Builders of small pump sets and house vacuum lines want one instrument that shows the vacuum and runs the pump between two limits. We need an electrocontact dial vacuum gauge, mounted upright, at 20,000 a year.

1. It reads -100 to 0 kPa gauge on a dial, with no power supply of its own, and is never more than 2 kPa out.
2. It switches two outside circuits. One closes above an upper pressure limit and starts the pump; the other closes below a lower limit and stops it. Both are open in between. A closed contact must not chatter on a pulsing line, and must let go within 3 kPa of its limit.
3. The circuits are relay coils: up to 1 A and 50 VA, at up to 380 V AC.
4. An operator sets either limit from the front, with no tool and without opening the gauge, pushing with less than 10 N. The limits can be as close as 10 kPa. Nothing live can be touched.
5. It screws into an M20 x 1.5 female port with a 17 mm spanner and hangs on that thread alone, so it may weigh 0.6 kg at most.
6. Gauges stand side by side: 115 mm wide at most, 135 mm deep and 160 mm high.
7. The line carries air or nitrogen, down to 1 mbar absolute. The room is indoors but unheated, -50 to +60 °C, with a little dust; IP40 is enough.
8. The installer brings a cable of 6 to 9 mm with cores up to 1.5 mm², including earth.
9. A fitter with a screwdriver can open the front to clean the contacts.
10. Works cost is 20 euros at most, tools included.
11. We are gauge makers with a hand-assembly bench. New tools must pay back in two years, and adjustment is done with screwdriver and pliers.

# The design

**What the pressure has to pay for**

With no supply, the vacuum itself must move the pointer and work the contacts. The pressure difference is 1 bar at most, 0.1 N/mm². Pointer torque is therefore the scarce quantity, and every spring and contact is charged against it.

The sensing element could be a capsule in an evacuated case. The 88 mm clear cover would then carry 0.1 × π × 44² = 610 N and every housing joint would have to hold vacuum. I put the vacuum inside a C-shaped Bourdon tube instead. Only the brass socket, the tube, its end cap and the soldered joints need to be tight, and the housing keeps out dust.

The tube is phosphor bronze, a flat oval of 16 x 4.6 mm with a 0.15 mm wall, bent to 38 mm radius through 250°. I estimate 4.8 mm of tip travel at about 135 MPa, and about 3.3 N mm at the pointer at full scale. These figures are still to be tested.

**Turning 4.8 mm into a full dial**

The scale covers 270°, and the pointer travels all of it. A stop one division in would hide the first 2 kPa below atmosphere, so the stop and the zero mark stand at the start of the scale. A 165-tooth sector drives a 15-tooth pinion at module 0.3, a ratio of 11, so the sector turns 24.5°. On a tail of 11.3 mm that needs 11.3 × 0.428 rad = 4.8 mm.

Because the tip travel is an estimate, the link screw slides 2 mm either way in a slot in the tail. That covers tip travels from 4.0 to 5.7 mm. The link has a bow that pliers open or close to suit where the tip stands. Both adjustments need only bench tools. A bronze hairspring keeps the teeth on one flank.

**Switching without stopping the pointer**

Microswitches are the obvious contacts. A light one that needs 0.3 N, worked at 12.3 mm radius, takes 3.7 N mm, which is more than the tube gives. I use two balanced arms on the pointer's axis, each urged toward its limit by a spiral spring. An insulating pin on the pointer holds both arms off between the limits. Once an arm has closed, the pin travels on and the gauge still reads.

A spiral gives 0.0065 N mm/rad. Wound one turn, it presses a contact at 23.5 mm radius with at most 0.0065 × 6.28 / 23.5 = 1.7 mN, too little for a pulsing line. A 2 mm ferrite magnet beside each fixed contact adds about 3 mN and snaps the arm shut. The price is hysteresis: 3 mN × 20 mm = 0.06 N mm, against a tube that gives about 0.033 N mm per kPa, so the arm lets go some 2 kPa late. The magnet sits in a fine-threaded screw that trims this.

The spirals also carry the current. Beryllium copper ribbon of 0.05 x 1 mm, about 212 mm long, has some 0.15 ohm, or 0.15 W at 1 A.

**A tower in the gap of the scale**

The 90° that the scale leaves free at the bottom holds a column of insulating decks, standing in front of the dial. Its storeys carry the minimum arm, the maximum arm and the two adjustable contacts. The drive pin sweeps round the 19 mm discs with 1.5 mm to spare. Brass plates between the decks lead the current to three terminals at one height.

The decks are glass-filled PBT of a flame-retardant grade. Moulded dowels line them up and two M2 screws clamp them. The cost limit decides much here: the same contact arm serves both sides, turned over, and the same deck serves two storeys. One press tool and one mould do the work of two.

**One knob for two live hands**

Two concentric knobs would need two spindles and would stay coupled to the hands. One knob that is pressed to engage is simpler. At rest its arm passes 0.8 mm above the setting pins; pressed 2.4 mm, it overlaps them by 1.6 mm and pushes one along.

The spring has 0.6 mm wire, 7.8 mm mean diameter and three active coils, so about 0.8 N/mm. It is shortened 5.9 mm when pressed: 4.7 N.

The pins are live and the knob's screw is steel. The arm is therefore nylon, with 12 mm of it between spindle and pin, and wears an insulating sleeve. A wave washer holds the settings. A keyed washer between the two hands stops one from dragging the other.

**Housing and wiring**

A terminal box on the side of the case would make the gauge at least 50.7 + 50 + 26.6 = 127 mm wide, over the limit. It goes on the back, with its cable gland pointing sideways inside the case's width. It holds a four-pole strip for cores to 2.5 mm².

The case is drawn from 0.8 mm steel and the bezel from 0.5 mm, which keeps the load on the thread low. The socket carries the whole measuring system, and the case slides over it from behind through a slot open at the rim. A sponge ring, squeezed from 3 to 2 mm, seals the 2 mm polycarbonate cover. Three screws release the bezel.

**How 20,000 a year are made**

- Plates, levers, sector and contact arms are stamped; the sector and pinion teeth are hobbed. Stampings keep one thickness, but for the drawn collars of the two carriers, and bend radii of at least one thickness.
- Pillars, setting pins and the post are cold headed from brass. The socket is turned and milled from free-cutting brass.
- Insulators, cover, knob and box are injection moulded, with draft and cored sections.
- The dial is laser cut and engraved, then painted. Its figures and unit have still to be drawn.
- Standard screws, contact rivets, magnets, inserts, standoffs, gland and terminal strip are bought.

**Order of assembly**

1. Solder tube, cap and tip piece to the socket; test for leaks.
2. Build the movement, screw it to the socket and fit the link.
3. Fit dial and pointer; calibrate, with the allowance for the contact spirals.
4. Build the contact group on the bench with its leads and screw it on through the dial.
5. Slide on the case with its box and connect the leads.
6. Fit the cover with its setter, then the bezel. Close the box, test the insulation and push on the thread cap.

**Check against the brief**

1. Reading: the range is met, from the stop at 0 to -100 kPa. At the stop the pointer clears a foot of the contact group by about 1.5 mm, as it does the other foot at full vacuum. The 2 kPa error is missed close to a limit on the way back: there the closed arm holds the pointer back by about 2 kPa before it lets go, on top of the gauge's own error. Elsewhere it is to be tested, save in the cold, where it is missed too. A weaker magnet would hold the pointer back less, but would also grip less on a pulsing line, so the buyer must be asked whether the 2 kPa may apply only clear of the limits. The contact spirals draw the pointer inward by about 1 kPa at either end of the scale. Calibration, done before they are fitted, allows for it: the pointer leaves its stop at -1 kPa and reaches the -100 mark at -99 kPa. Past a limit set at mid-scale, though, one spiral acts alone and adds 0.0065 × 4.1 / 0.033 = 0.8 kPa, which the error budget must include. In the cold, bronze stiffens by about 0.04% per K: calibrated at 20 °C, full vacuum reads 70 × 0.04 = 2.8 kPa short at -50 °C. A bimetal in the link or a tube of constant-modulus alloy must correct this.
2. Switching: the sequence is met. Chatter and the estimated 2 kPa release are to be tested.
3. 1 A, 50 VA and 380 V: to be tested.
4. Setting: met at 4.7 N, or about 8 N if the arm lands on a pin, against 10 N. The set pointers meet 8.5° apart, about 3 kPa. The insulation of the knob is to be tested. A weak spot is a hard shove: 50 N would sag the cover's face by about 1 mm and squeeze the sponge ring further, which uses up the 1 mm between the arm's sleeve and the screw heads below. This stays open: the cover needs a thicker face and a hard seat.
5. Thread and 17 mm hexagon: met. Mass: met, about 0.5 kg of the 0.6 allowed.
6. Size: met, 101.4 mm wide, 119 mm deep and 142 mm high with screw heads and thread cap, against 115, 135 and 160. The cable leaves sideways, so it must bend behind the next gauge's case, where about 45 mm is free between gland and box at a spacing of 115 mm.
7. Vacuum tightness, temperature and IP40: to be tested, save the reading in the cold, which is missed as point 1 says.
8. Cable and cores: met, with a gland for 4.5 to 10 mm and a fourth pole for earth.
9. Opening the front: met, three screws, once the verifier's sealing wire is cut, if one is fitted. The bared contacts are live until both circuits are switched off; a warning on the bezel isn't in the model yet.
10. Cost: not costed; parts, bench time and tools must be summed against 20 euros before release. Shared arms and decks, stampings and headed pins serve it.
11. Adjustment with bench tools: met for span, zero and snap, though zero must be set before the contact group goes on. Tool payback: not costed.

design.py (build123d, millimetres) builds the pieces and their assembly, and ends with product, the parts list, where each made piece names the folder of its shop programs. Its other words: bodies: what moves as one, the first standing still; joins: how the copies of a body hold; joints: a tree, each at 0 in the pose drawn; after: joints that move first; flexible: thin and springy; stops: copies that meet at the end of a range; loops: pins that close a linkage; couples: gears, screws, belts and cables; followers: pushed along until they touch; springs: their two ends; order: each copy with the way it comes from, and how far; show: about six seconds of the product at work; stands: false if it is held, hung or bolted down; mounted: what a wall, door or bench holds; set: formed after fitting; along: threaded on before the wire is fixed; tube: a soft hose that may be pinched shut; pushed: stays until it is moved on; yearly: how many are made in a year; spec: the ratings, loads, sizes and flows of such a product; harnesses: wires and cables with their ends, holds and runs, cut to length. Part 1 of 2:

FILE: design.py
"""Electrocontact dial vacuum gauge, 100 mm, -100 to 0 kPa."""
from math import asin, cos, degrees, radians, sin, tan

from build123d import *


# Gauge frame: origin on the pointer's axis in the bezel's face, x right, y up, z toward the reader.
AXIS_HEIGHT = 89
GAUGE = Location((0, 0, AXIS_HEIGHT), (90, 0, 0))
UP = (Align.CENTER, Align.CENTER, Align.MIN)
RIGHT = (Align.MIN, Align.CENTER)
FLIP = Rot(180, 0, 0)
DRAFT = 1

# Housing
CASE_D, CASE_T, CASE_BACK, CASE_CORNER = 100, 0.8, -43.5, 3.2
BEZEL_D, BEZEL_T, BEZEL_DEPTH, BEZEL_CORNER, WINDOW_D = 101.4, 0.5, 17, 1.8, 89
BEZEL_SCREWS, BEZEL_SCREW_Z, BEZEL_HOLE, CASE_PILOT = (90, 210, 330), -12, 3.1, 2.3
EYE_ANGLE, EYE_Z, EYE_T = -43, (-11, -21), 0.5
COVER_D, COVER_T, COVER_FRONT, FLANGE_D = 88.4, 2, 37.5, 100
GASKET_D, GASKET_BORE, GASKET_T, GASKET_SQUEEZE, PLUG_LIP = 100.2, 92, 3, 1, 0.9  # EPDM sponge, which a hand squeezes
GASKET_Z = -BEZEL_T - COVER_T - GASKET_T
CASE_RIM = GASKET_Z + GASKET_SQUEEZE

# Socket; the stem is M20 x 1.5 with a spigot, after EN 837-1. Lengths run up from the spigot's tip.
STEM_Z, STEM_TIP = -29.5, -88
THREAD_D, THREAD_PITCH, SPIGOT_D, BORE_D, RELIEF_D, HEX_AF, SOCKET_D = 20, 1.5, 6, 3.5, 17.7, 17, 21
SPIGOT_END, THREAD_END, HEX_START, HEX_END, BLOCK_START, SOCKET_L = 3, 17.5, 20.5, 35, 43, 67.5
BLOCK_W, BLOCK_FRONT, BLOCK_REAR = 13, 8.5, 9.5
SOCKET_SCREWS, SOCKET_TAP_DEPTH, SOCKET_HOLE = [(0, -33), (0, -24.5)], 7, 4.1  # close holes centre the works in the case
POCKET_FLOOR, SOLDER_GAP, PORT_D = 2.5, 0.1, 2.5

# Bourdon tube and tip
TUBE_R, TUBE_ARC, TUBE_W, TUBE_H, TUBE_WALL, TUBE_LEAD = 38, 250, 16, 4.6, 0.15, 3
TUBE_Z = STEM_Z + (BLOCK_FRONT - BLOCK_REAR) / 2
TUBE_CENTRE = Pos(-POCKET_FLOOR - TUBE_LEAD, 0)
TUBE_END = TUBE_CENTRE * Rot(0, 0, 180 - TUBE_ARC) * Pos(TUBE_LEAD, TUBE_R)
TUBE_CURL = 5.5  # from the stop to -100 kPa, with the thrust on its closed end, the tip turns so far about the centroid of the arc: 4.8 mm, 135 MPa
CURL_CENTRE = TUBE_CENTRE * Rot(0, 0, 270 - TUBE_ARC / 2) * Pos(TUBE_R * sin(radians(TUBE_ARC / 2)) / radians(TUBE_ARC / 2), 0)
TIP_REACH, TUBE_CAP_T, TUBE_CAP_LAP, TUBE_CAP_TOP = 5.5, 0.3, 2.5, 0.9

# Movement
MODULE, PINION_TEETH, SECTOR_TEETH, SHIFT, BACKLASH = 0.3, 15, 165, 0.3, 0.03
SECTOR_CUT = range(-4, 16)  # the teeth that the sector has, counted from the one in mesh at zero
HOLDER_T, PLATE_T, PLATE_GAP, LEVER_T, END_PLAY = 1.5, 1, 7, 0.8, 0.25
HOLDER_Z = STEM_Z + BLOCK_FRONT
MOVEMENT_Z = HOLDER_Z + HOLDER_T
SECTOR_LIFT, PINION_FACE = 4, (3, 6)  # above the holder
SECTOR_Z = MOVEMENT_Z + SECTOR_LIFT
ARBOR_ANGLE, TAIL_ANGLE, TAIL_R, SPAN_SET = -32, -135, 11.3, 2
ARBOR = Rot(0, 0, ARBOR_ANGLE) * Pos(MODULE * (PINION_TEETH + SECTOR_TEETH) / 2, 0) * Rot(0, 0, 180)
LINK_ENDS = [(TUBE_END * Pos(TIP_REACH, 0)).position, (ARBOR * Rot(0, 0, TAIL_ANGLE) * Pos(TAIL_R, 0)).position]
LINK = LINK_ENDS[1] - LINK_ENDS[0]
LINK_BOW, LINK_BOW_W = 5.5, 5.2  # opened or closed with pliers to suit where the tube's tip stands
PIVOT_D, PINION_PIVOT, JOURNAL_D, SHAFT_D, RUNNING, TIGHT = 2, 1.2, 2.2, 3, 0.04, 0.02
SEAT_D, NECK_D, NOSE_D, NOSE_TAPER = 3.5, 2.8, 1.7, 1 / 20  # staked seats, and the pointer's taper on the pinion
COLLET_D, COLLET_BORE, COLLET_LIFT, COLLET_H = 3, 2, 0.4, 1.6
COLLET_SEAT = COLLET_BORE + TIGHT, COLLET_LIFT + COLLET_H
# The hairspring gives 0.009 N mm a radian; a contact spiral 0.0065, and has 0.15 ohm.
SPIRAL_T, HAIRSPRING_W, CONTACT_SPIRAL_W = 0.05, 1.6, 1
SPIRAL_START, SPIRAL_STEP, SPIRAL_HALF_TURNS, SPIRAL_TAIL, ANCHOR_R = 2.35, 0.25, 17, 1.5, 6.6
# Degrees of wind at the stop. The minimum spiral runs down by a sweep; the hairspring outpulls it and its magnet, and keeps the teeth on one flank.
HAIRSPRING_WIND, MIN_WIND, MAX_WIND = 720, 360, 100
PILLAR_D = 4
PILLARS = [(-ANCHOR_R - PILLAR_D / 2, 0), (24, -5)]
EARTH, TIE = (6, 12), (13, -18)  # earth screw and cable tie on the holder

# Dial and pointer
DIAL_D, DIAL_T, STANDOFF_L = 95, 0.8, 10
DIAL_SCREWS = [(-9, -26.5), (9, -26.5)]  # under the contact group
NOTCH_W, NOTCH_Y, NOTCH_CORNER = 28, -36, 3
DIAL_FRONT = MOVEMENT_Z + STANDOFF_L + DIAL_T
FULL_VACUUM, SWEEP, DIVISIONS = 225, 270, 50
REST = FULL_VACUUM - SWEEP  # the stop and the zero mark stand at the start of the scale, so that the first division can be read
TICK, LONG_TICK, BOLD_TICK, ZERO_BAND = (38.5, 44, 0.5), (36.5, 44, 0.5), (34.5, 38.5, 1.8), (36.8, 38.5, 5.6)  # from radius, to radius, width
POINTER_Z, POINTER_T, POINTER_R, NEEDLE_W, BALANCE_R = -7, 0.5, 42, 1, 15
PEG_D, PEG_STUD, DRIVE_R, DRIVE_PIN_L, ZERO_STOP_L = 2.4, 1.6, 12.3, 18.5, 3.2
ZERO_STOP = Rot(0, 0, REST) * Pos(38.5, -(NEEDLE_W + PEG_D) / 2)
FEET, FOOT_W, FOOT_T = [(-18.5, -26.5), (18.5, -26.5)], 7.4, 2.7

# Contact group: three storeys, for the minimum arm, the maximum arm and the two carriers
BASE_T, BASE_FRONT, STOREY, DISC_D, DISC_T, SHEET_T = 2.5, -1.5, 7, 19, 2, 0.8
LEVELS = [BASE_FRONT + n * STOREY for n in range(4)]
ROOM = STOREY - SHEET_T - DISC_T
COLUMN_W, COLUMN_L, COLUMN_Y = 11, 17.4, -19.1
STACK_SCREWS, STACK_HOLE = [(0, -14), (0, -25)], 2.3
PILOT_D, PILOT_H, BEARING_BOSS, BEARING_D = 4, 3, 3.4, 1.1
TERMINAL_X, TERMINAL_Y = (-11.5, 11.5, 0), -32  # minimum, maximum, common
RISER_X, RISER_Y, RISER_W = 10, -27, 2.8
TERMINAL_Z = LEVELS[2] + SHEET_T
LUG_T, LUG_DROP, LUG_BACK, LUG_SLANT = 0.4, 6, 8, 20
LUGS = [Pos(x, TERMINAL_Y, TERMINAL_Z) * Rot(0, 0, side * LUG_SLANT) for x, side in zip(TERMINAL_X, (1, -1, 0))]
ARM_T, ARM_LIFT, STAFF_PIVOT = 0.3, 3.3, 1
CONTACT_R, CONTACT_Y, CONTACT_LIFT, CONTACT_H = 23.5, 2.6, 2.1, 0.5
# At this gap a magnet holds its closed arm with 3 mN, and lets go 2 kPa past the limit. Its screw sets 0.7 to 1.8.
MAGNET_R, MAGNET_D, MAGNET_H, MAGNET_GAP = 20, 2, 1, 1.2
MAGNET_THREAD, MAGNET_PITCH, MAGNET_SCREW_L, MAGNET_POCKET, MAGNET_EAR, MAGNET_COLLAR = 3.5, 0.35, 3.5, 1.5, 5.8, 0.7
FAN_R, FAN_ANGLE = 9, 90  # counterweight
ARM_Z = [z + SHEET_T + ARM_LIFT + ARM_T / 2 for z in LEVELS[:2]]
SET_T, SET_W, SET_KNEE, SET_TIP, SET_TIP_Z, SET_LIFT, CARRIER_KNEE = 0.6, 4.4, 30, 40.5, 1.5, 5, 27.5
WAVE_H, POST_D, POST_FOOT, POST_FLANGE_D, TAB_T, TAB_W, TAB_R = 0.4, 3, 5.4, 8, 0.3, 2.4, 11.2
POST_FLANGE_H = ROOM - 2 * SET_T - TAB_T - WAVE_H
CARRIER_Z = [TERMINAL_Z + POST_FLANGE_H + SET_T / 2 + n * (SET_T + TAB_T + WAVE_H) for n in range(2)]
MIN, MAX = 0, 1
SIDE, SET_ANGLE = (1, -1), (FULL_VACUUM, FULL_VACUUM - SWEEP)
SET_PIN_X, SET_PIN_Y, SET_PIN_D, SET_PIN_TOP = 14.8, 3.4, 1.6, 29.7
SET_PIN_SHANK, SET_PIN_TAIL = 2, 1.4  # the step between them spaces the carrier from the set pointer
SPACER_H, STRIP_W, STRIP_T, STRIP_END = 5, 13.4, 1, -38.5
STRIP_Z = LEVELS[3] + SPACER_H

# Setter
KNOB_D, KNOB_H, FLUTES, SKIRT_D, SKIRT_H, STROKE, KNOB_ANGLE = 15.4, 5.8, 14, 18, 1.9, 2.4, 226
KNOB_RECESS, KNOB_GROOVE = 1, 3.6  # depths of the room for the bush's flange and for the spring
BUSH_D, BUSH_THREAD, BUSH_FLOOR, BUSH_RIM, BUSH_L, SPRING_SEAT = 14.6, 12, 1.2, 3.2, 5.6, -1.5
KNOB_Z = COVER_FRONT + BUSH_FLOOR + STROKE - KNOB_RECESS
SETTING_ARM_R, SETTING_ARM_W, SETTING_ARM_T, SLEEVE_START = 23, 3.4, 1, 7
SETTING_HUB_D, SETTING_HUB_H = 8, 2.4
SPINDLE_D, SPINDLE_GRIP, SPINDLE_TAIL_L = 4, 2.8, SETTING_HUB_H + 0.8
ARM_FLATS, KNOB_FLATS = 2.4, 3.4  # two flats at each end of the spindle carry the torque
SPINDLE_Z = COVER_FRONT - BUSH_L
SPINDLE_L = KNOB_Z + KNOB_RECESS + SPINDLE_GRIP - SPINDLE_Z
SPRING_D, SPRING_WIRE, SPRING_FREE = 8.4, 0.6, 11.2
SPRING_L = KNOB_Z + KNOB_GROOVE - COVER_FRONT - SPRING_SEAT

# Terminal box: its frame lies on the back of the case, z rearward
BOX_W, BOX_H, BOX_DEPTH, BOX_WALL, BOX_CORNER, BOX_TOP = 45, 60, 25, 1.6, 3.5, 41
BOX = Pos(0, BOX_TOP - BOX_H / 2, CASE_BACK) * Rot(0, 180, 0)
BOX_SCREWS = [(x * (BOX_W / 2 - 3.8), y * (BOX_H / 2 - 3.8)) for x, y in ((-1, 1), (1, 1), (-1, -1))]
GROMMET, GROMMET_D, GROMMET_PANEL = (0, -7), 10, 1.5
# The leads pass under the terminal strip into its upper clamps; the lower clamps and the 29 mm below them are the installer's.
TERMINAL_STRIP_Y, TERMINAL_STRIP_Z, POLE_PITCH, POLE_AXIS, POLE_H, POLE_L, CLAMP_Y = 8.5, 10.5, 8, 3.4, 6.4, 12.5, 4.2
POLES = [(n - 1.5) * POLE_PITCH for n in range(4)]
CLAMPS = [(x, y) for x in POLES for y in (-CLAMP_Y, CLAMP_Y)]
BOX_POSTS = [(x, TERMINAL_STRIP_Y) for x in (-POLE_PITCH, POLE_PITCH)]
GLAND, GLAND_D = Pos(BOX_W / 2, -16, BOX_DEPTH) * Rot(0, 0, 90) * Rot(90 + DRAFT, 0, 0) * Pos(0, -11.5), 16  # M16 x 1.5, for cable of 4.5 to 10
GLAND_HOLE = GLAND_D + 0.2
RING_T, M3_LOCK_T, M4_LOCK_T = 0.8, 0.4, 0.5  # crimped ring and toothed washers


def revolved(*points):
    """A round body from its half section: (r, z), or (r, z, corner radius)."""
    with BuildPart() as body:
        with BuildSketch(Plane.XZ) as half:
            Polygon(*[p[:2] for p in points], align=None)
            for r, z, corner in (p for p in points if len(p) == 3):
                fillet(half.vertices().sort_by_distance((r, z, 0))[0], corner)
        revolve(axis=Axis.Z)
    return body.part


def shaft_section(start, steps, bore=0):
    """The half section of a stepped shaft; each step is (diameter, z where it ends)."""
    starts = [start] + [z for _, z in steps]
    rim = [(d / 2, z) for (d, end), begin in zip(steps, starts) for z in (begin, end)]
    return [(bore / 2, start), *rim, (bore / 2, starts[-1])]


def stepped(start, steps, bore=0):
    return revolved(*shaft_section(start, steps, bore))


def bent(plane, points, t, width):
    """A strip whose middle follows the points, bent with an inside radius of one thickness."""
    with BuildPart() as strip:
        with BuildSketch(plane):
            with BuildLine():
                FilletPolyline(*points, radius=1.5 * t)
            trace(line_width=t)
        extrude(amount=width / 2, both=True)
    return strip.part


def rounded(points, r):
    with BuildSketch() as outline:
        Polygon(*points, align=None)
        fillet(outline.vertices(), r)
    return outline.sketch


def tail(d, head, h, blank):
    """Diameter and length of a rivet's tail: as set, or straight and of the same volume."""
    return (d, h * (head / d) ** 2) if blank else (head, h)


def tooth(teeth, shift):
    """One 20 degree involute tooth on +x."""
    pitch = MODULE * teeth / 2
    base, root, tip = pitch * cos(radians(20)), pitch + (shift - 1.4) * MODULE, pitch + (shift + 1) * MODULE

    def flank(r, side, at=None):
        roll = lambda q: degrees(tan(radians(90) - asin(base / q))) - 90 + degrees(asin(base / q))
        half = 90 / teeth + degrees((shift * MODULE * tan(radians(20)) - BACKLASH / 2) / pitch) + roll(pitch) - roll(r)
        return Vector(at or r, 0).rotate(Axis.Z, side * half)

    low = max(base, tip - 2.1 * MODULE)
    with BuildSketch() as one:
        with BuildLine():
            for side in (-1, 1):
                ThreePointArc(flank(low, side), flank(pitch, side), flank(tip, side))
            Line(flank(tip, -1), flank(tip, 1))
            Polyline(flank(low, 1), flank(low, 1, root), flank(low, -1, root), flank(low, -1))
        make_face()
    return one.sketch


def radial(angle, r, z):
    """A place on the housing's wall: z outward, y along the wall."""
    return Rot(0, 0, angle) * Pos(r, 0, z) * Rot(0, 90, 0)


# Housing

def case_form(inset):
    """The case as a solid, from outside (0) or inside (CASE_T), with the seat for the socket."""
    r, floor = CASE_D / 2 - inset, CASE_BACK + inset
    rise = STEM_Z - BLOCK_REAR - CASE_T - CASE_BACK
    top = 9 + inset * tan(radians(17))
    with BuildPart() as form:
        add(revolved((0, floor), (r, floor, CASE_CORNER - inset), (r, CASE_RIM), (0, CASE_RIM)))
        with Locations((0, sum(y for _, y in SOCKET_SCREWS) / 2, floor)):
            add(revolved((0, -1), (top + 6, -1), (top + 6, 0), (top + 4.8, 0, 2.4 - inset), (top, rise, 1.6 + inset), (0, rise)), mode=Mode.SUBTRACT)
    return form.part


CASE_HOLES = [(p, SOCKET_HOLE) for p in SOCKET_SCREWS] + [(tuple((BOX * Pos(p)).position)[:2], d) for p, d in [(GROMMET, GROMMET_D), *[(p, 3.2) for p in BOX_SCREWS]]]
SLOT_W = SOCKET_D + 0.4  # the stem enters by a slot from the rim


def make_case():
    with BuildPart() as case:
        add(case_form(0))
        add(case_form(CASE_T), mode=Mode.SUBTRACT)
        for (x, y), d in CASE_HOLES:
            with Locations((x, y, CASE_BACK)):
                Cylinder(d / 2, 12, mode=Mode.SUBTRACT)
        with Locations([radial(a, CASE_D / 2, BEZEL_SCREW_Z) for a in BEZEL_SCREWS]):
            Cylinder(CASE_PILOT / 2, 4, mode=Mode.SUBTRACT)
        with BuildSketch(Plane.XZ.offset(CASE_D / 2)):
            SlotCenterPoint((0, 0), (0, STEM_Z), SLOT_W)
        extrude(amount=3, both=True, mode=Mode.SUBTRACT)
    return case.part


def bezel_form(inset):
    r = BEZEL_D / 2 - inset
    return revolved((0, -BEZEL_DEPTH), (r, -BEZEL_DEPTH), (r, -inset, BEZEL_CORNER - inset), (0, -inset))


def make_bezel():
    with BuildPart() as bezel:
        add(bezel_form(0))
        add(bezel_form(BEZEL_T), mode=Mode.SUBTRACT)
        Hole(WINDOW_D / 2)
        with Locations([radial(a, BEZEL_D / 2, BEZEL_SCREW_Z) for a in BEZEL_SCREWS]):
            Cylinder(BEZEL_HOLE / 2, 4, mode=Mode.SUBTRACT)
    return bezel.part


def make_seal_eye():
    # a loop for the verifier's sealing wire, spot welded on instead of lanced from the wall
    half = [(2.6, EYE_T / 2 - 0.05), (6, EYE_T / 2 - 0.34)]
    return bent(Plane.YZ, [(-y, z) for y, z in half[::-1]] + [(0, 2.2)] + half, EYE_T, 3.5)


def make_cover():
    r, back, inner = COVER_D / 2, -BEZEL_T - COVER_T, COVER_FRONT - COVER_T
    front = r - COVER_FRONT * tan(radians(DRAFT))
    with BuildPart() as cover:
        add(revolved((0, inner), (front - COVER_T, inner, 0.5), (r - COVER_T, back), (FLANGE_D / 2, back), (FLANGE_D / 2, -BEZEL_T, BEZEL_CORNER - BEZEL_T),
                     (r, -BEZEL_T), (front, COVER_FRONT, 1.5), (0, COVER_FRONT)))
        Hole(BUSH_THREAD / 2 + 0.1)
    return cover.part


def make_gasket():
    return stepped(0, [(GASKET_D, GASKET_T)], bore=GASKET_BORE)


def make_slot_plug():
    # shuts the case's slot in front of the stem
    r, inner = CASE_D / 2, CASE_D / 2 - CASE_T
    with BuildPart() as plug:
        for outside, inside, width, front in ((r, inner, SLOT_W, CASE_RIM), (inner, inner - 1.2, SLOT_W + 5, GASKET_Z), (r + PLUG_LIP, r, SLOT_W + 5, -BEZEL_DEPTH - 0.2)):
            with BuildSketch(Plane.XY.offset(STEM_Z + 5)):
                Circle(outside)
                Circle(inside, mode=Mode.SUBTRACT)
                Rectangle(width, CASE_D, align=(Align.CENTER, Align.MAX), mode=Mode.INTERSECT)
            extrude(amount=front - STEM_Z - 5)
        with Locations(radial(270, inner, STEM_Z)):
            Cylinder(SOCKET_D / 2, 10, mode=Mode.SUBTRACT)
    return plug.part


CAP_D, CAP_H, CAP_FLOOR = 22.8, 25, AXIS_HEIGHT + STEM_TIP


def make_thread_cap():
    r, bore = CAP_D / 2, THREAD_D / 2 - 0.09  # its taper wedges on the first crests of the thread
    return revolved((0, 0), (r - 0.3, 0, 1), (r, CAP_H), (bore + 0.24, CAP_H), (bore, CAP_FLOOR, 0.4), (0, CAP_FLOOR))


def box_room(inset):
    """The inside of the box at its rim, round the screws' bosses."""
    with BuildSketch() as room:
        Rectangle(BOX_W - 2 * (BOX_WALL + inset), BOX_H - 2 * (BOX_WALL + inset))
        with Locations(BOX_SCREWS):
            Rectangle(6.4 + 2 * inset, 6.4 + 2 * inset, mode=Mode.SUBTRACT)
        corners = room.vertices().sort_by_distance((0, 0, 0))
        fillet(corners[:3], 2.8 + inset)
        fillet([room.vertices().sort_by_distance(v)[0] for v in corners[3:]], 1.8 - inset)
    return room.sketch


def make_terminal_box():
    with BuildPart() as box:
        with BuildSketch(Plane.XY.offset(BOX_DEPTH)):
            RectangleRounded(BOX_W, BOX_H, BOX_CORNER)
        extrude(amount=-BOX_DEPTH, taper=DRAFT)
        with BuildSketch(Plane.XY.offset(BOX_DEPTH)):
            add(box_room(0))
        extrude(amount=BOX_WALL - BOX_DEPTH, taper=DRAFT, mode=Mode.SUBTRACT)
        fillet(box.edges().group_by(Axis.Z)[1], 0.6)
        with Locations(BOX_SCREWS):
            for mouth, floor in ((0, (BOX_DEPTH - BOX_WALL) / 2), (BOX_DEPTH, (BOX_DEPTH + BOX_WALL) / 2)):
                add(revolved((0, mouth), (1.15, mouth), (1.04, floor), (0, floor)), mode=Mode.SUBTRACT)
        with Locations(BOX_POSTS):  # for the terminal strip
            add(revolved((0, 0), (2.6, 0), (2.4, TERMINAL_STRIP_Z), (0.9, TERMINAL_STRIP_Z), (0.82, 3), (0, 3)))
        with Locations((*GROMMET, BOX_WALL)):  # the grommet grips the case and this web together
            Hole(GROMMET_D / 2)
            Hole(GROMMET_D / 2 + 3, BOX_WALL + CASE_T - GROMMET_PANEL)
        with Locations(GLAND * Rot(-DRAFT, 0, 0)):
            Cylinder(GLAND_HOLE / 2, 8, mode=Mode.SUBTRACT)
    return box.part


def make_box_lid():
    with BuildPart() as lid:
        with BuildSketch():
            RectangleRounded(BOX_W, BOX_H, BOX_CORNER)
        extrude(amount=BOX_WALL, taper=DRAFT)
        fillet(lid.edges().group_by(Axis.Z)[-1], 1)
        with BuildSketch():  # locating lip, with a gap for the corners of the gland's nut
            add(box_room(0.2))
            add(box_room(1.4), mode=Mode.SUBTRACT)
            with Locations((BOX_W / 2, GLAND.position.Y)):
                Rectangle(GLAND_D, GLAND_D, mode=Mode.SUBTRACT)
        extrude(amount=-1.2)
        with Locations(BOX_SCREWS):
            Hole(1.6)
    return lid.part


# Measuring system

SOCKET_SECTION = [(0, 0), (SPIGOT_D / 2 - 0.4, 0), (SPIGOT_D / 2, 0.4), (SPIGOT_D / 2, SPIGOT_END), (THREAD_D / 2 - 1.1, SPIGOT_END),
                  (THREAD_D / 2, SPIGOT_END + 1.1), (THREAD_D / 2, THREAD_END), (RELIEF_D / 2, THREAD_END), (RELIEF_D / 2, HEX_START),
                  (THREAD_D / 2, HEX_START), (THREAD_D / 2, HEX_END), (SOCKET_D / 2, HEX_END), (SOCKET_D / 2, SOCKET_L), (0, SOCKET_L)]
PORT_HEIGHT = -TUBE_R - STEM_TIP
BORE_DEPTH = PORT_HEIGHT + 0.5


def make_socket():
    with BuildPart() as socket:
        add(revolved(*SOCKET_SECTION))
        with BuildSketch(Plane.XY.offset(HEX_START)):
            Circle(SOCKET_D)
            RegularPolygon(HEX_AF / 2, 6, major_radius=False, rotation=30, mode=Mode.SUBTRACT)
        extrude(amount=HEX_END - HEX_START, mode=Mode.SUBTRACT)
        with BuildSketch(Plane.XY.offset(BLOCK_START)):
            Circle(SOCKET_D)
            with Locations((0, STEM_Z - TUBE_Z)):
                Rectangle(BLOCK_W, BLOCK_FRONT + BLOCK_REAR, mode=Mode.SUBTRACT)
        extrude(amount=SOCKET_L, mode=Mode.SUBTRACT)
        add(revolved((0, 0), (BORE_D / 2, 0), (BORE_D / 2, BORE_DEPTH), (0, BORE_DEPTH + 0.3 * BORE_D)), mode=Mode.SUBTRACT)
        floor = Plane.YZ.offset(-POCKET_FLOOR).shift_origin((-POCKET_FLOOR, STEM_Z - TUBE_Z, PORT_HEIGHT))
        with BuildSketch(floor):
            SlotOverall(TUBE_W + 2 * SOLDER_GAP, TUBE_H + 2 * SOLDER_GAP)
        extrude(amount=-BLOCK_W, mode=Mode.SUBTRACT)
        with BuildSketch(floor):
            Circle(PORT_D / 2)
        extrude(amount=POCKET_FLOOR, mode=Mode.SUBTRACT)
        with Locations([Pos(0, 0, y - STEM_TIP) * Rot(90, 0, 0) for _, y in SOCKET_SCREWS]):  # M4 from both sides
            add(stepped(-BLOCK_REAR, [(4, SOCKET_TAP_DEPTH - BLOCK_REAR), (3.3, BLOCK_FRONT - SOCKET_TAP_DEPTH), (4, BLOCK_FRONT)]), mode=Mode.SUBTRACT)
    return socket.part


def make_bourdon_tube():
    with BuildPart() as tube:
        with BuildLine():
            Line((TUBE_LEAD, -TUBE_R), (0, -TUBE_R))
            arc = JernArc((0, -TUBE_R), (-1, 0), TUBE_R, -TUBE_ARC)
            Line(arc @ 1, arc @ 1 + (arc % 1) * TUBE_LEAD)
        with BuildSketch(Plane.YZ.offset(TUBE_LEAD)):
            with Locations((-TUBE_R, 0)):
                SlotOverall(TUBE_W, TUBE_H, rotation=90)
                SlotOverall(TUBE_W - 2 * TUBE_WALL, TUBE_H - 2 * TUBE_WALL, rotation=90, mode=Mode.SUBTRACT)
        sweep()
    return tube.part


def tube_cap_form(inset):
    """The cap over the tube's free end as a solid, from outside (0) or inside (TUBE_CAP_T)."""
    wall = SOLDER_GAP + TUBE_CAP_T - inset
    with BuildPart() as form:
        with BuildSketch(Plane.XY.offset(-TUBE_CAP_LAP)):
            SlotOverall(TUBE_W + 2 * wall, TUBE_H + 2 * wall)
        extrude(amount=TUBE_CAP_LAP + TUBE_CAP_TOP - inset)
        fillet(form.edges().group_by(Axis.Z)[-1], TUBE_CAP_TOP - inset)
    return form.part


def make_tube_cap():
    with BuildPart() as cap:
        add(tube_cap_form(0))
        add(tube_cap_form(TUBE_CAP_T), mode=Mode.SUBTRACT)
    return cap.part


def make_tube_tip():
    t, lug, eye = LEVER_T, SECTOR_Z + LEVER_T / 2 - TUBE_Z, LEVER_T + TUBE_CAP_TOP - TIP_REACH
    with BuildPart() as tip:
        add(bent(Plane.XZ, [(-TUBE_W / 2, t / 2), (lug, t / 2), (lug, eye - 3)], t, TUBE_H + 1.4))
        with Locations(Pos(lug, 0, eye) * Rot(0, 90, 0)):
            Cylinder(1.05, 2 * t, mode=Mode.SUBTRACT)
    return tip.part


def make_link():
    half = [(LINK_BOW_W / 2, LINK_BOW), (LINK_BOW_W / 2, 0), (LINK.length / 2, 0)]
    with BuildPart() as link:
        with BuildSketch():
            with BuildLine():
                FilletPolyline(*[(-x, y) for x, y in half[::-1]], *half, radius=2)
            trace(line_width=1.6)
            with GridLocations(LINK.length, 1, 2, 1):
                Circle(2.8)
        extrude(amount=LEVER_T)
        with GridLocations(LINK.length, 1, 2, 1):
            Hole(1.55)
    return link.part


LINK_SCREW = -2.2, [(4.5, -LEVER_T - 0.2), (3, 0), (2, 3.2)]  # head, shoulder, M2
SCREW_SLOT = 0.6


def make_link_screw():
    with BuildPart() as screw:
        add(stepped(*LINK_SCREW))
        with Locations((0, 0, LINK_SCREW[0])):
            Box(6, SCREW_SLOT, 2 * SCREW_SLOT, mode=Mode.SUBTRACT)
    return screw.part


def make_holder(drilled=True):
    # the movement's rear plate, with two arms for the dial
    with BuildPart() as holder:
        with BuildSketch():
            add(rounded([(-6, -38), (6, -38), (9, -31), (24, -31), (28, -18), (28, -1), (10, 17), (1, 17), (-13, 3), (-13, -4),
                         (-6, -9), (-6, -22), (-24, -22), (-24, -31), (-9, -31)], 2.5))
            with Locations(TIE), GridLocations(5, 1, 2, 1):
                SlotOverall(3.6, 1.8, rotation=90, mode=Mode.SUBTRACT)
        extrude(amount=HOLDER_T)
        punched = [(SOCKET_SCREWS, SOCKET_HOLE), ([*FEET, EARTH], 3.1), (PILLARS, 2.6), (DIAL_SCREWS, 2.1)]
        for places, d in punched + [([(0, 0)], PINION_PIVOT), ([ARBOR.position], PIVOT_D)] * drilled:
            with Locations(places):
                Hole(d / 2)
    return holder.part


def make_front_plate(drilled=True):
    with BuildPart() as plate:
        with BuildSketch():
            add(rounded([(-12.5, -3), (22, -20), (27.5, -16), (27.5, -1), (0, 4.5), (-12.5, 3.5)], 2.5))
        extrude(amount=PLATE_T)
        for places, d in [(PILLARS, 2.6)] + [([ARBOR.position], PIVOT_D), ([(0, 0)], JOURNAL_D)] * drilled:
            with Locations(places):
                Hole(d / 2)
    return plate.part


def pillar_steps(blank=False):
    (d, h), top = tail(2.5, 3.6, 0.5, blank), PLATE_GAP + PLATE_T
    return -HOLDER_T - h, [(d, -HOLDER_T), (2.5, 0), (PILLAR_D, PLATE_GAP), (2.5, top), (d, top + h)]


def make_pillar(blank=False):
    return stepped(*pillar_steps(blank))


def make_sector(cut=True):
    pitch, step = MODULE * SECTOR_TEETH / 2, 360 / SECTOR_TEETH
    first, last = (SECTOR_CUT[0] - 0.5) * step, (SECTOR_CUT[-1] + 0.5) * step
    with BuildPart() as sector:
        with BuildSketch():
            Polygon(*[Vector(r, 0).rotate(Axis.Z, a) for r, a in ((2, first - 75), (pitch - 3, first), (pitch + 3, first), (pitch + 3, last), (pitch - 3, last), (2, last + 75))], align=None)
            Circle(pitch + ((-1.25 if cut else 1) - SHIFT) * MODULE, mode=Mode.INTERSECT)
            Circle(3.5)
            with Locations(Rot(0, 0, TAIL_ANGLE)):
                with Locations(((TAIL_R + SPAN_SET) / 2, 0)):
                    SlotCenterToCenter(TAIL_R + SPAN_SET, 5)
                with Locations((TAIL_R, 0)):  # the link is clamped along this slot to set the span
                    SlotCenterToCenter(2 * SPAN_SET, 2.1, mode=Mode.SUBTRACT)
            if cut:
                with Locations([Rot(0, 0, n * step) for n in SECTOR_CUT]):
                    add(tooth(SECTOR_TEETH, -SHIFT))
                Circle(SEAT_D / 2, mode=Mode.SUBTRACT)
        extrude(amount=LEVER_T)
    return sector.part


def staked_seat(z, blank):
    """A seat that ends at z, with its rim spread over the sheet or still straight."""
    d = SEAT_D + TIGHT
    return [(d, z + 0.6)] if blank else [(d, z), ((2 * d ** 2 - NECK_D ** 2) ** 0.5, z + 0.3)]


def arbor_steps(blank=False):
    return -HOLDER_T, [(PIVOT_D - RUNNING, 0), (5, SECTOR_LIFT), *staked_seat(SECTOR_LIFT + LEVER_T, blank),
                       (NECK_D, PLATE_GAP - END_PLAY), (PIVOT_D - RUNNING, PLATE_GAP + PLATE_T)]


def make_arbor(blank=False):
    return stepped(*arbor_steps(blank))


HUB_BACK, HUB_FRONT, NOSE_L = -2.5, 1.5, 4.6  # from the pointer's back
NOSE_END = POINTER_Z + HUB_FRONT - MOVEMENT_Z
PINION_STEPS = -HOLDER_T, [(PINION_PIVOT - RUNNING, 0), COLLET_SEAT, (SHAFT_D, PINION_FACE[0]), (MODULE * (PINION_TEETH + 2 + 2 * SHIFT), PINION_FACE[1]),
                           (3.5, PLATE_GAP - END_PLAY), (JOURNAL_D - RUNNING, NOSE_END - NOSE_L), (NOSE_D + TIGHT + NOSE_TAPER * NOSE_L, NOSE_END)]


def make_pinion():
    with BuildPart() as pinion:
        add(revolved(*shaft_section(*PINION_STEPS)[:-2], ((NOSE_D + TIGHT) / 2, NOSE_END), (0, NOSE_END)))
        with BuildSketch(Plane.XY.offset(PINION_FACE[0])):
            Circle(5)
            Circle(MODULE * (PINION_TEETH / 2 + SHIFT - 1.25), mode=Mode.SUBTRACT)
            with PolarLocations(0, PINION_TEETH):
                add(tooth(PINION_TEETH, SHIFT), mode=Mode.SUBTRACT)
        extrude(amount=PINION_FACE[1] - PINION_FACE[0], mode=Mode.SUBTRACT)
    return pinion.part


def make_collet():
    # a spiral is soldered to it on the bench; it is then pressed onto its shaft at the angle that gives the wind
    return stepped(0, [(COLLET_D, COLLET_H)], bore=COLLET_BORE)


# Half turns: one round the collet, one that steps clear of the solder, the coils, and one out to the anchor.
SPIRAL_CROSSINGS = [(COLLET_D + SPIRAL_T + RUNNING) / 2] * 2 + [SPIRAL_START + SPIRAL_STEP * n for n in range(SPIRAL_HALF_TURNS - 2)] + [ANCHOR_R - SPIRAL_T / 2]
SPIRAL_RADII = [(a + b) / 2 for a, b in zip(SPIRAL_CROSSINGS, SPIRAL_CROSSINGS[1:])]


def spiral(width):
    first, *radii = SPIRAL_RADII
    with BuildPart() as spring:
        with BuildSketch():
            with BuildLine():
                arc = CenterArc((0, 0), first, 0, 180)
                for r in radii:
                    arc = JernArc(arc @ 1, arc % 1, r, 180)
                Line(arc @ 1, arc @ 1 + (arc % 1) * SPIRAL_TAIL)
            trace(line_width=SPIRAL_T)
        extrude(amount=width / 2, both=True)
    return spring.part


def make_hairspring():
    return spiral(HAIRSPRING_W)


def make_min_spiral():
    return spiral(CONTACT_SPIRAL_W)


def make_max_spiral():
    return spiral(CONTACT_SPIRAL_W)


TICKS = [(FULL_VACUUM - n * SWEEP / DIVISIONS, *size) for n in range(DIVISIONS + 1) for size in {0: [TICK, BOLD_TICK], 5: [LONG_TICK]}.get(n % 10, [TICK])]
TICKS += [(REST, *ZERO_BAND)]
DIAL_HOLES = [((0, 0), 7), *[(p, 3.2) for p in FEET], *[(p, 2.1) for p in DIAL_SCREWS], (tuple(ZERO_STOP.position)[:2], PEG_STUD + 0.1)]


def make_dial():
    with BuildPart() as dial:
        with BuildSketch():
            Circle(DIAL_D / 2)
            with Locations((0, NOTCH_Y)):  # for the leads
                RectangleRounded(NOTCH_W, NOTCH_W, NOTCH_CORNER, align=(Align.CENTER, Align.MAX), mode=Mode.SUBTRACT)
        extrude(amount=DIAL_T)
        for place, d in DIAL_HOLES:
            with Locations(place):
                Hole(d / 2)
        with BuildSketch(Plane.XY.offset(DIAL_T)):
            for angle, inner, outer, width in TICKS:
                with Locations(Rot(0, 0, angle) * Pos(inner, 0)):
                    Rectangle(outer - inner, width, align=RIGHT)
        extrude(amount=-0.3, mode=Mode.SUBTRACT)
    return dial.part


def make_pointer(reamed=True):
    half = [(-18, 5.5), (-19.5, 0), (-8, 2), (0, 2), (17, 1.5), (33, NEEDLE_W / 2), (POINTER_R, NEEDLE_W / 2)]
    upper = [half[0], *half[2:]]
    with BuildPart() as pointer:
        with BuildSketch() as outline:
            Polygon(half[1], *[(x, -y) for x, y in upper], *upper[::-1], align=None)
            fillet(outline.vertices().filter_by(lambda v: v.X < -1), 1.2)
            Circle(4.5)
            with Locations((DRIVE_R, 0)):
                Circle(2.4)
        extrude(amount=POINTER_T)
        for x, d in [(DRIVE_R, PEG_STUD + 0.1), (-BALANCE_R, 1.6)] + [(0, SEAT_D)] * reamed:
            with Locations((x, 0)):
                Hole(d / 2)
    return pointer.part


def hub_steps(blank=False):
    return HUB_BACK, [(5, 0), *staked_seat(POINTER_T, blank), (NECK_D, HUB_FRONT)]


def make_pointer_hub(blank=False):
    # pushed onto the taper by a finger, and pulled off again to set the zero
    mouth = NOSE_D + NOSE_TAPER * (HUB_FRONT - HUB_BACK)
    return revolved((mouth / 2, HUB_BACK), *shaft_section(*hub_steps(blank))[1:-1], (NOSE_D / 2, HUB_FRONT))


def peg(length, sheet, blank):
    """A plastic pin whose stud is heat staked behind a sheet."""
    d, h = tail(PEG_STUD, 2.6, 0.5, blank)
    stud, taper = shaft_section(-sheet - h, [(d, -sheet), (PEG_STUD, 0)]), length / 2 * tan(radians(0.6))
    return revolved(*stud[:-1], (PEG_D / 2 + taper, 0), (PEG_D / 2 - taper, length), (0, length))


def make_drive_pin(blank=False):
    return peg(DRIVE_PIN_L, POINTER_T, blank)


def make_zero_stop(blank=False):
    return peg(ZERO_STOP_L, DIAL_T, blank)


# Contact group

def keyhole():
    with BuildSketch() as outline:
        Circle(DISC_D / 2)
        RectangleRounded(COLUMN_W, COLUMN_L / 2 - COLUMN_Y, 2, align=(Align.CENTER, Align.MAX))
    return outline.sketch


def foot_room():
    # the feet are stepped down, so that their earthed screws stay 3 mm from the set pointers
    with BuildPart() as room:
        with BuildSketch(Plane.XY.offset(DIAL_FRONT + FOOT_T - BASE_FRONT)):
            with Locations([(1.1 * x, y) for x, y in FEET]):
                Rectangle(FOOT_W + 2.7, FOOT_W + 0.4)
        extrude(amount=STOREY, taper=-DRAFT)
    return room.part


def pilot(d=PILOT_D, h=PILOT_H):
    """A tapered dowel round a stack screw. It passes a plate and locates the deck above."""
    return revolved((0, 0), (d / 2, 0), (d / 2 - h * tan(radians(DRAFT)), h), (0, h))


def bearing_boss():
    """A staff's rear bearing. It stands through the live plate, so that no current passes the pivot."""
    return stepped(0, [(BEARING_BOSS, SHEET_T)], bore=BEARING_D)


def make_contact_base():
    top = LEVELS[2] - BASE_FRONT
    with BuildPart() as base:
        with BuildSketch():
            add(keyhole())
            SlotCenterPoint((0, FEET[0][1]), (TERMINAL_X[MAX] + 3, FEET[0][1]), FOOT_W)
            SlotCenterPoint((0, TERMINAL_Y), (TERMINAL_X[MAX], TERMINAL_Y), 8.2)
        extrude(amount=-BASE_T)
        with BuildSketch():
            for x, y in FEET:
                SlotCenterPoint((0.93 * x, y), (x, y), FOOT_W - 0.2)
        extrude(amount=DIAL_FRONT - BASE_FRONT, taper=DRAFT)
        add(foot_room(), mode=Mode.SUBTRACT)
        with Locations(FEET):
            Hole(1.55)
        with Locations([(x, TERMINAL_Y) for x in TERMINAL_X]):
            Cone(3.9, 3.7, top, align=UP)
            add(revolved((0, -BASE_T), (2.2, -BASE_T), (2, top - 4), (2, top), (0, top)), mode=Mode.SUBTRACT)
        add(bearing_boss())
        with Locations(STACK_SCREWS):  # the inserts go in from behind
            add(pilot())
            add(stepped(-BASE_T, [(3, 0), (STACK_HOLE, PILOT_H)]), mode=Mode.SUBTRACT)
    return base.part


def make_deck(top=False):
    with BuildPart() as deck:
        with BuildSketch(Plane.XY.offset(ROOM)):
            add(keyhole())
        extrude(amount=DISC_T)
        with BuildSketch(Plane.XY.offset(ROOM)):
            with Locations((0, COLUMN_Y)):
                RectangleRounded(COLUMN_W, COLUMN_L, 2)
        extrude(amount=-ROOM, taper=DRAFT)
        with BuildSketch():  # cored out
            with Locations((0, sum(y for _, y in STACK_SCREWS) / 2)):
                RectangleRounded(COLUMN_W - 3, 4.2, 0.8)
        extrude(amount=ROOM, taper=DRAFT, mode=Mode.SUBTRACT)
        with Locations([(*p, -SHEET_T) for p in STACK_SCREWS]):
            add(pilot(PILOT_D + RUNNING, PILOT_H + 0.3), mode=Mode.SUBTRACT)
        with Locations((0, 0, ROOM)):
            if top:
                Hole(POST_D / 2 + 0.1)
                Box(TAB_W + 0.3, TAB_R + 0.15, STOREY, align=(Align.CENTER, Align.MAX, Align.MAX), mode=Mode.SUBTRACT)  # keyway for the tab washer
            else:
                Cylinder(BEARING_D / 2, 1.15, align=UP, mode=Mode.SUBTRACT)  # blind front bearing of the staff below
                with Locations((0, 0, DISC_T)):
                    add(bearing_boss())
                    with Locations(STACK_SCREWS):
                        add(pilot())
        with Locations(STACK_SCREWS):
            Hole(STACK_HOLE / 2)
    return deck.part


def make_top_deck():
    return make_deck(top=True)


def contact_plate(storey):
    """Leads the current from a storey's axis to its terminal."""
    t, terminal, rise = SHEET_T, (TERMINAL_X[storey], TERMINAL_Y), LEVELS[2] - LEVELS[storey]
    with BuildPart() as plate:
        with BuildSketch():
            add(keyhole())
            if rise:
                x = -SIDE[storey] * RISER_X
                with Locations((x / 2, RISER_Y + 3.2)):
                    Rectangle(RISER_X + RISER_W, 2.4)
                with Locations((0, -ANCHOR_R - 2 * t)):
                    RectangleRounded(5, 4.2, 0.5, align=(Align.CENTER, Align.MIN), mode=Mode.SUBTRACT)
            else:
                RectangleRounded(COLUMN_W, -TERMINAL_Y, 4, align=(Align.CENTER, Align.MAX))
        extrude(amount=t)
        with Locations((*terminal, rise)):
            Cylinder(3.2, t, align=UP)
        if rise:
            add(bent(Plane.YZ.offset(x), [(RISER_Y + 3, t / 2), (RISER_Y, t / 2), (RISER_Y, rise + t / 2), (TERMINAL_Y, rise + t / 2)], t, RISER_W))
            tab = -ANCHOR_R - t / 2  # anchor of the spiral
            add(bent(Plane.YZ, [(tab - 2, t / 2), (tab, t / 2), (tab, t + COLLET_LIFT + COLLET_H)], t, 2 * SPIRAL_TAIL))
        for places, d in ((STACK_SCREWS, PILOT_D + 0.1), ([terminal], 3.2), ([(0, 0)], BEARING_BOSS + 0.2 if rise else POST_FOOT + 0.1)):
            with Locations(places):
                Hole(d / 2)
    return plate.part


def make_min_plate():
    return contact_plate(MIN)


def make_max_plate():
    return contact_plate(MAX)


def make_common_plate():
    return contact_plate(2)


STAFF_STEPS = 0.1 - SHEET_T, [(STAFF_PIVOT, 0), COLLET_SEAT, (SHAFT_D, ARM_LIFT), (2, ROOM - END_PLAY), (STAFF_PIVOT, ROOM + 0.8)]
POST_STEPS = -SHEET_T, [(POST_FOOT, 0), (POST_FLANGE_D, POST_FLANGE_H), (POST_D, ROOM + SET_LIFT + 0.5)]
POST_SECTION = [(0, 0.2), (BEARING_BOSS / 2 + 0.1, 0.2), (BEARING_BOSS / 2 + 0.1, -SHEET_T), *shaft_section(*POST_STEPS)[1:]]  # its hollow foot sits over the deck's boss


def make_staff():
    return stepped(*STAFF_STEPS)


def make_post():
    return revolved(*POST_SECTION)


def make_tab_washer():
    # stands still between the carriers, so that one limit doesn't drag the other
    with BuildPart() as washer:
        with BuildSketch():
            Circle(POST_FLANGE_D / 2)
            RectangleRounded(TAB_W, TAB_R, 0.3, align=(Align.CENTER, Align.MAX))
        extrude(amount=TAB_T)
        Hole(POST_D / 2 + 0.05)
    return washer.part


def pin_steps(which):
    return -SET_LIFT - SET_T, [(SET_PIN_TAIL, -SET_LIFT), (SET_PIN_SHANK, 0), (3.2, 1), (SET_PIN_D, SET_PIN_TOP - CARRIER_Z[which] - SET_LIFT - SET_T / 2)]


def make_min_pin():
    return stepped(*pin_steps(MIN))


def make_max_pin():
    return stepped(*pin_steps(MAX))


def fan():
    with BuildSketch() as outline:
        Polygon((0, 0), *[Vector(-2 * FAN_R, 0).rotate(Axis.Z, side * FAN_ANGLE / 2) for side in (-1, 1)], align=None)
        Circle(FAN_R, mode=Mode.INTERSECT)
    return outline.sketch


def make_arm_weight():
    # balances a contact arm
    with BuildPart() as weight:
        with BuildSketch() as outline:
            add(fan())
            Circle(3.2, mode=Mode.SUBTRACT)
            fillet(outline.vertices(), 0.4)
        extrude(amount=SHEET_T)
    return weight.part


def make_contact_arm():
    edge, flag = PEG_D / 2, CONTACT_H + ARM_T / 2 - CONTACT_Y
    near, far = MAGNET_R - 1.3, CONTACT_R + 1.7
    with BuildPart() as arm:
        with BuildSketch():
            Circle(2.8)
            Polygon((0, edge), (14.5, edge), (near, -1), (far, -1), (far, 0.4), (near + 0.5, 0.4), (15, edge + 1.4), (0, edge + 1.4), align=None)
            add(fan())
            Circle(1.03, mode=Mode.SUBTRACT)
        extrude(amount=ARM_T / 2, both=True)
        add(bent(Plane.YZ.offset((near + far) / 2), [(0, 0), (flag, 0), (flag, CONTACT_LIFT + 1.5)], ARM_T, far - near))
        with Locations(Pos(CONTACT_R, flag, CONTACT_LIFT) * Rot(90, 0, 0)):
            Cylinder(0.55, 1, mode=Mode.SUBTRACT)
    return arm.part


def cranked(which, points, width, pin):
    """A strip that turns on the post, with an ear for the setting pin."""
    ear = (SET_PIN_X, SIDE[which] * SET_PIN_Y)
    with BuildPart() as lever:
        add(bent(Plane.XZ, points, SET_T, width))
        with BuildSketch():
            Circle(4.5)
            SlotCenterPoint((SET_PIN_X, 0.65 * ear[1]), ear, 3.4)
        extrude(amount=SET_T / 2, both=True)
        Hole(POST_D / 2 + 0.05)
        with Locations(ear):
            Hole(pin / 2 + 0.04)
    return lever.part


def contact_seat(which):
    """Where the fixed contact sits on its carrier, z toward the arm."""
    z = ARM_Z[which] - SIDE[which] * CONTACT_LIFT - CARRIER_Z[which]
    return Pos(CONTACT_R, SIDE[which] * (CONTACT_Y + CONTACT_H), z) * Rot(90 * SIDE[which], 0, 0)


def carrier(which):
    seat = contact_seat(which)
    y, z = seat.position.Y + SIDE[which] * SET_T / 2, seat.position.Z
    with BuildPart() as lever:
        add(cranked(which, [(0, 0), (CARRIER_KNEE, 0), (CARRIER_KNEE, z - 1.7)], 3.6, SET_PIN_TAIL))
        add(bent(Plane.XY.offset(z), [(CARRIER_KNEE, 0), (CARRIER_KNEE, y), (MAGNET_R, y)], SET_T, 3.4))
        with Locations(seat):
            Cylinder(0.55, 2, mode=Mode.SUBTRACT)
            with Locations((MAGNET_R - CONTACT_R, 0)):  # an ear with a tapped collar for the magnet's screw
                add(stepped(-SET_T - MAGNET_COLLAR, [(MAGNET_THREAD + SET_T, -SET_T), (MAGNET_EAR, 0)]))
                Cylinder(MAGNET_THREAD / 2, 2 * (SET_T + MAGNET_COLLAR), mode=Mode.SUBTRACT)
    return lever.part


def make_min_carrier():
    return carrier(MIN)


def make_max_carrier():
    return carrier(MAX)


def magnet_screw_section(d):
    """z = 0 is the floor of the magnet's pocket."""
    back, pocket = MAGNET_POCKET - MAGNET_SCREW_L, MAGNET_D / 2 + 0.05
    return [(0, back), (d / 2, back), (d / 2, MAGNET_POCKET), (pocket, MAGNET_POCKET), (pocket, 0), (0, 0)]


def make_magnet_screw():
    with BuildPart() as screw:
        add(revolved(*magnet_screw_section(MAGNET_THREAD)))
        with Locations((0, 0, MAGNET_POCKET - MAGNET_SCREW_L)):
            Box(6, SCREW_SLOT, 2 * SCREW_SLOT, mode=Mode.SUBTRACT)
    return screw.part


def set_pointer(which):
    drop = SET_TIP_Z - CARRIER_Z[which] - SET_LIFT
    with BuildPart() as lever:
        add(cranked(which, [(0, 0), (SET_KNEE, 0), (SET_KNEE, drop), (SET_KNEE + 1.6, drop)], SET_W, SET_PIN_SHANK))
        with BuildSketch(Plane.XY.offset(drop)):
            half = [(SET_KNEE + 1.6, 1.4), (SET_TIP - 1.5, 1.2), (SET_TIP, 0.4)]
            Polygon(*[(x, -y) for x, y in half], *half[::-1], align=None)
        extrude(amount=SET_T / 2, both=True)
    return lever.part


def make_min_set_pointer():
    return set_pointer(MIN)


def make_max_set_pointer():
    return set_pointer(MAX)


def make_rating_strip():
    # an insulator, as the live setting pins stop on its edges
    with BuildPart() as strip:
        with BuildSketch() as outline:
            Rectangle(STRIP_W, -STRIP_END, align=(Align.CENTER, Align.MAX))
            fillet(outline.vertices().group_by(Axis.Y)[0], 0.5)
            Circle(STRIP_W / 2)
        extrude(amount=STRIP_T)
        with Locations(STACK_SCREWS):  # two legs
            add(revolved((0, -SPACER_H), (2.1, -SPACER_H), (2.2, 0), (0, 0)))
            Hole(1.15)
    return strip.part


# Setter

def flatted(across, play=0):
    """The spindle's section between two flats."""
    with BuildSketch() as section:
        Circle((SPINDLE_D + play) / 2)
        Rectangle(2 * SPINDLE_D, across + play, mode=Mode.INTERSECT)
    return section.sketch


def make_knob():
    with BuildPart() as knob:
        Cone(KNOB_D / 2, KNOB_D / 2 - 0.1, KNOB_H, align=UP)
        fillet(knob.edges().sort_by(Axis.Z)[-1], 0.4)
        with PolarLocations(KNOB_D / 2 + 1.5, FLUTES):
            Cone(1.9, 2, KNOB_H, align=UP, mode=Mode.SUBTRACT)
        add(revolved((0, 0), (SKIRT_D / 2, 0), (SKIRT_D / 2 - 0.04, SKIRT_H, 0.4), (0, SKIRT_H)))
        Cylinder(BUSH_D / 2 + 0.25, KNOB_RECESS, align=UP, mode=Mode.SUBTRACT)
        add(revolved((3.3, 0), (5.95, 0), (5.85, KNOB_GROOVE), (3.4, KNOB_GROOVE)), mode=Mode.SUBTRACT)
        with Locations((0, 0, KNOB_H)):
            CounterBoreHole(1.35, 3.8, 1)
        extrude(flatted(KNOB_FLATS, 0.15), KNOB_RECESS + SPINDLE_GRIP, mode=Mode.SUBTRACT)
    return knob.part


def make_bush():
    bore, thread, r, flange = SPINDLE_D / 2 + 0.1, BUSH_THREAD / 2, BUSH_D / 2, BUSH_FLOOR - 0.1
    return revolved((bore, -BUSH_L), (thread - 0.5, -BUSH_L), (thread, 0.5 - BUSH_L), (thread, 0), (r, 0), (r, flange, 0.3), (5.6, flange), (5.55, BUSH_RIM),
                    (4.55, BUSH_RIM), (4.45, SPRING_SEAT), (3.3, SPRING_SEAT), (3.2, BUSH_FLOOR), (bore, BUSH_FLOOR))


SPINDLE_TAP_DEPTH, SPINDLE_DRILL_DEPTH = 5, 6.5  # M2.5

def make_spindle(blank=False):
    with BuildPart() as spindle:
        Cylinder(SPINDLE_D / 2, SPINDLE_L - SPINDLE_GRIP, align=UP)
        extrude(flatted(KNOB_FLATS), SPINDLE_L)
        extrude(flatted(ARM_FLATS), -SPINDLE_TAIL_L if blank else -SETTING_HUB_H)
        if not blank:
            add(stepped(-SETTING_HUB_H - 0.4, [(4.8, -SETTING_HUB_H)]))
        add(stepped(SPINDLE_L - SPINDLE_DRILL_DEPTH, [(2.05, SPINDLE_L - SPINDLE_TAP_DEPTH), (2.5, SPINDLE_L)]), mode=Mode.SUBTRACT)
    return spindle.part


def make_setting_arm():
    # An insulator: 12 mm of it lie between the spindle and a live pin, besides the sleeve. Pressed onto a pin's top, it bends aside under 3 N.
    half = [(2, 3.3), (SLEEVE_START - 0.2, SETTING_ARM_W / 2), (SETTING_ARM_R, SETTING_ARM_W / 2)]
    with BuildPart() as arm:
        with BuildSketch():
            add(rounded([(x, -y) for x, y in half] + half[::-1], 0.6))
        extrude(amount=-SETTING_ARM_T)
        add(stepped(-SETTING_HUB_H, [(SETTING_HUB_D, 0)]))
        extrude(flatted(ARM_FLATS, 0.08), -SETTING_HUB_H, mode=Mode.SUBTRACT)
    return arm.part


def make_knob_spring():
    return stepped(0, [(SPRING_D, SPRING_L)], bore=SPRING_D - 2 * SPRING_WIRE)


# Bought parts

def make_screw(d, length, head, h, slotted=False):
    with BuildPart() as screw:
        add(revolved((0, -length), (0.38 * d, -length), (d / 2, 0.12 * d - length), (d / 2, 0), (head / 2, 0), (head / 2, h, (0.2 if slotted else 0.55) * h), (0, h)))
        with BuildSketch(Plane.XY.offset(h)):
            for angle in (0,) if slotted else (0, 90):
                Rectangle(head * (1.2 if slotted else 0.55), head / 8, rotation=angle)
        extrude(amount=-h / 2, mode=Mode.SUBTRACT)
    return screw.part


def make_bezel_screw():
    head, h = 6.9, 1.9
    with BuildPart() as screw:
        add(make_screw(3, 5, head, h))
        with Locations((0, 0, h - 4.8)):  # the truss head's dome
            Sphere(4.8, rotation=(90, 0, 45), mode=Mode.INTERSECT)
    return screw.part


def make_nut(d, flats, h):
    with BuildPart() as nut:
        with BuildSketch():
            RegularPolygon(flats / 2, 6, major_radius=False)
            Circle(d / 2, mode=Mode.SUBTRACT)
        extrude(amount=h)
    return nut.part


def make_rivet(grip):
    with BuildPart() as rivet:
        with BuildSketch(Plane.XZ):
            with BuildLine():
                RadiusArc((0, 0.9), (1.3, 0), 1.4)
                Polyline((1.3, 0), (0.75, 0), (0.75, -grip), (1.3, -grip))
                RadiusArc((1.3, -grip), (0, -grip - 0.9), 1.4)
                Line((0, -grip - 0.9), (0, 0.9))
            make_face()
        revolve(axis=Axis.Z)
    return rivet.part


def make_standoff():
    with BuildPart() as standoff:
        Cylinder(3.245, STANDOFF_L, align=UP)
        chamfer(standoff.edges().filter_by(GeomType.CIRCLE), 0.44)
        add(make_nut(3, 5.5, STANDOFF_L), rotation=(0, 0, 30), mode=Mode.INTERSECT)
    return standoff.part


def make_wave_washer():
    """Three waves, at the working height."""
    t = 0.09
    rims = [Edge.make_spline([Vector(r, 0, (WAVE_H - t) * (1 + cos(radians(3 * a))) / 2).rotate(Axis.Z, a) for a in range(0, 360, 10)], periodic=True) for r in (1.7, 2.3)]
    with BuildPart() as washer:
        extrude(Face.make_surface_from_curves(*rims), amount=t, dir=(0, 0, 1))
    return washer.part
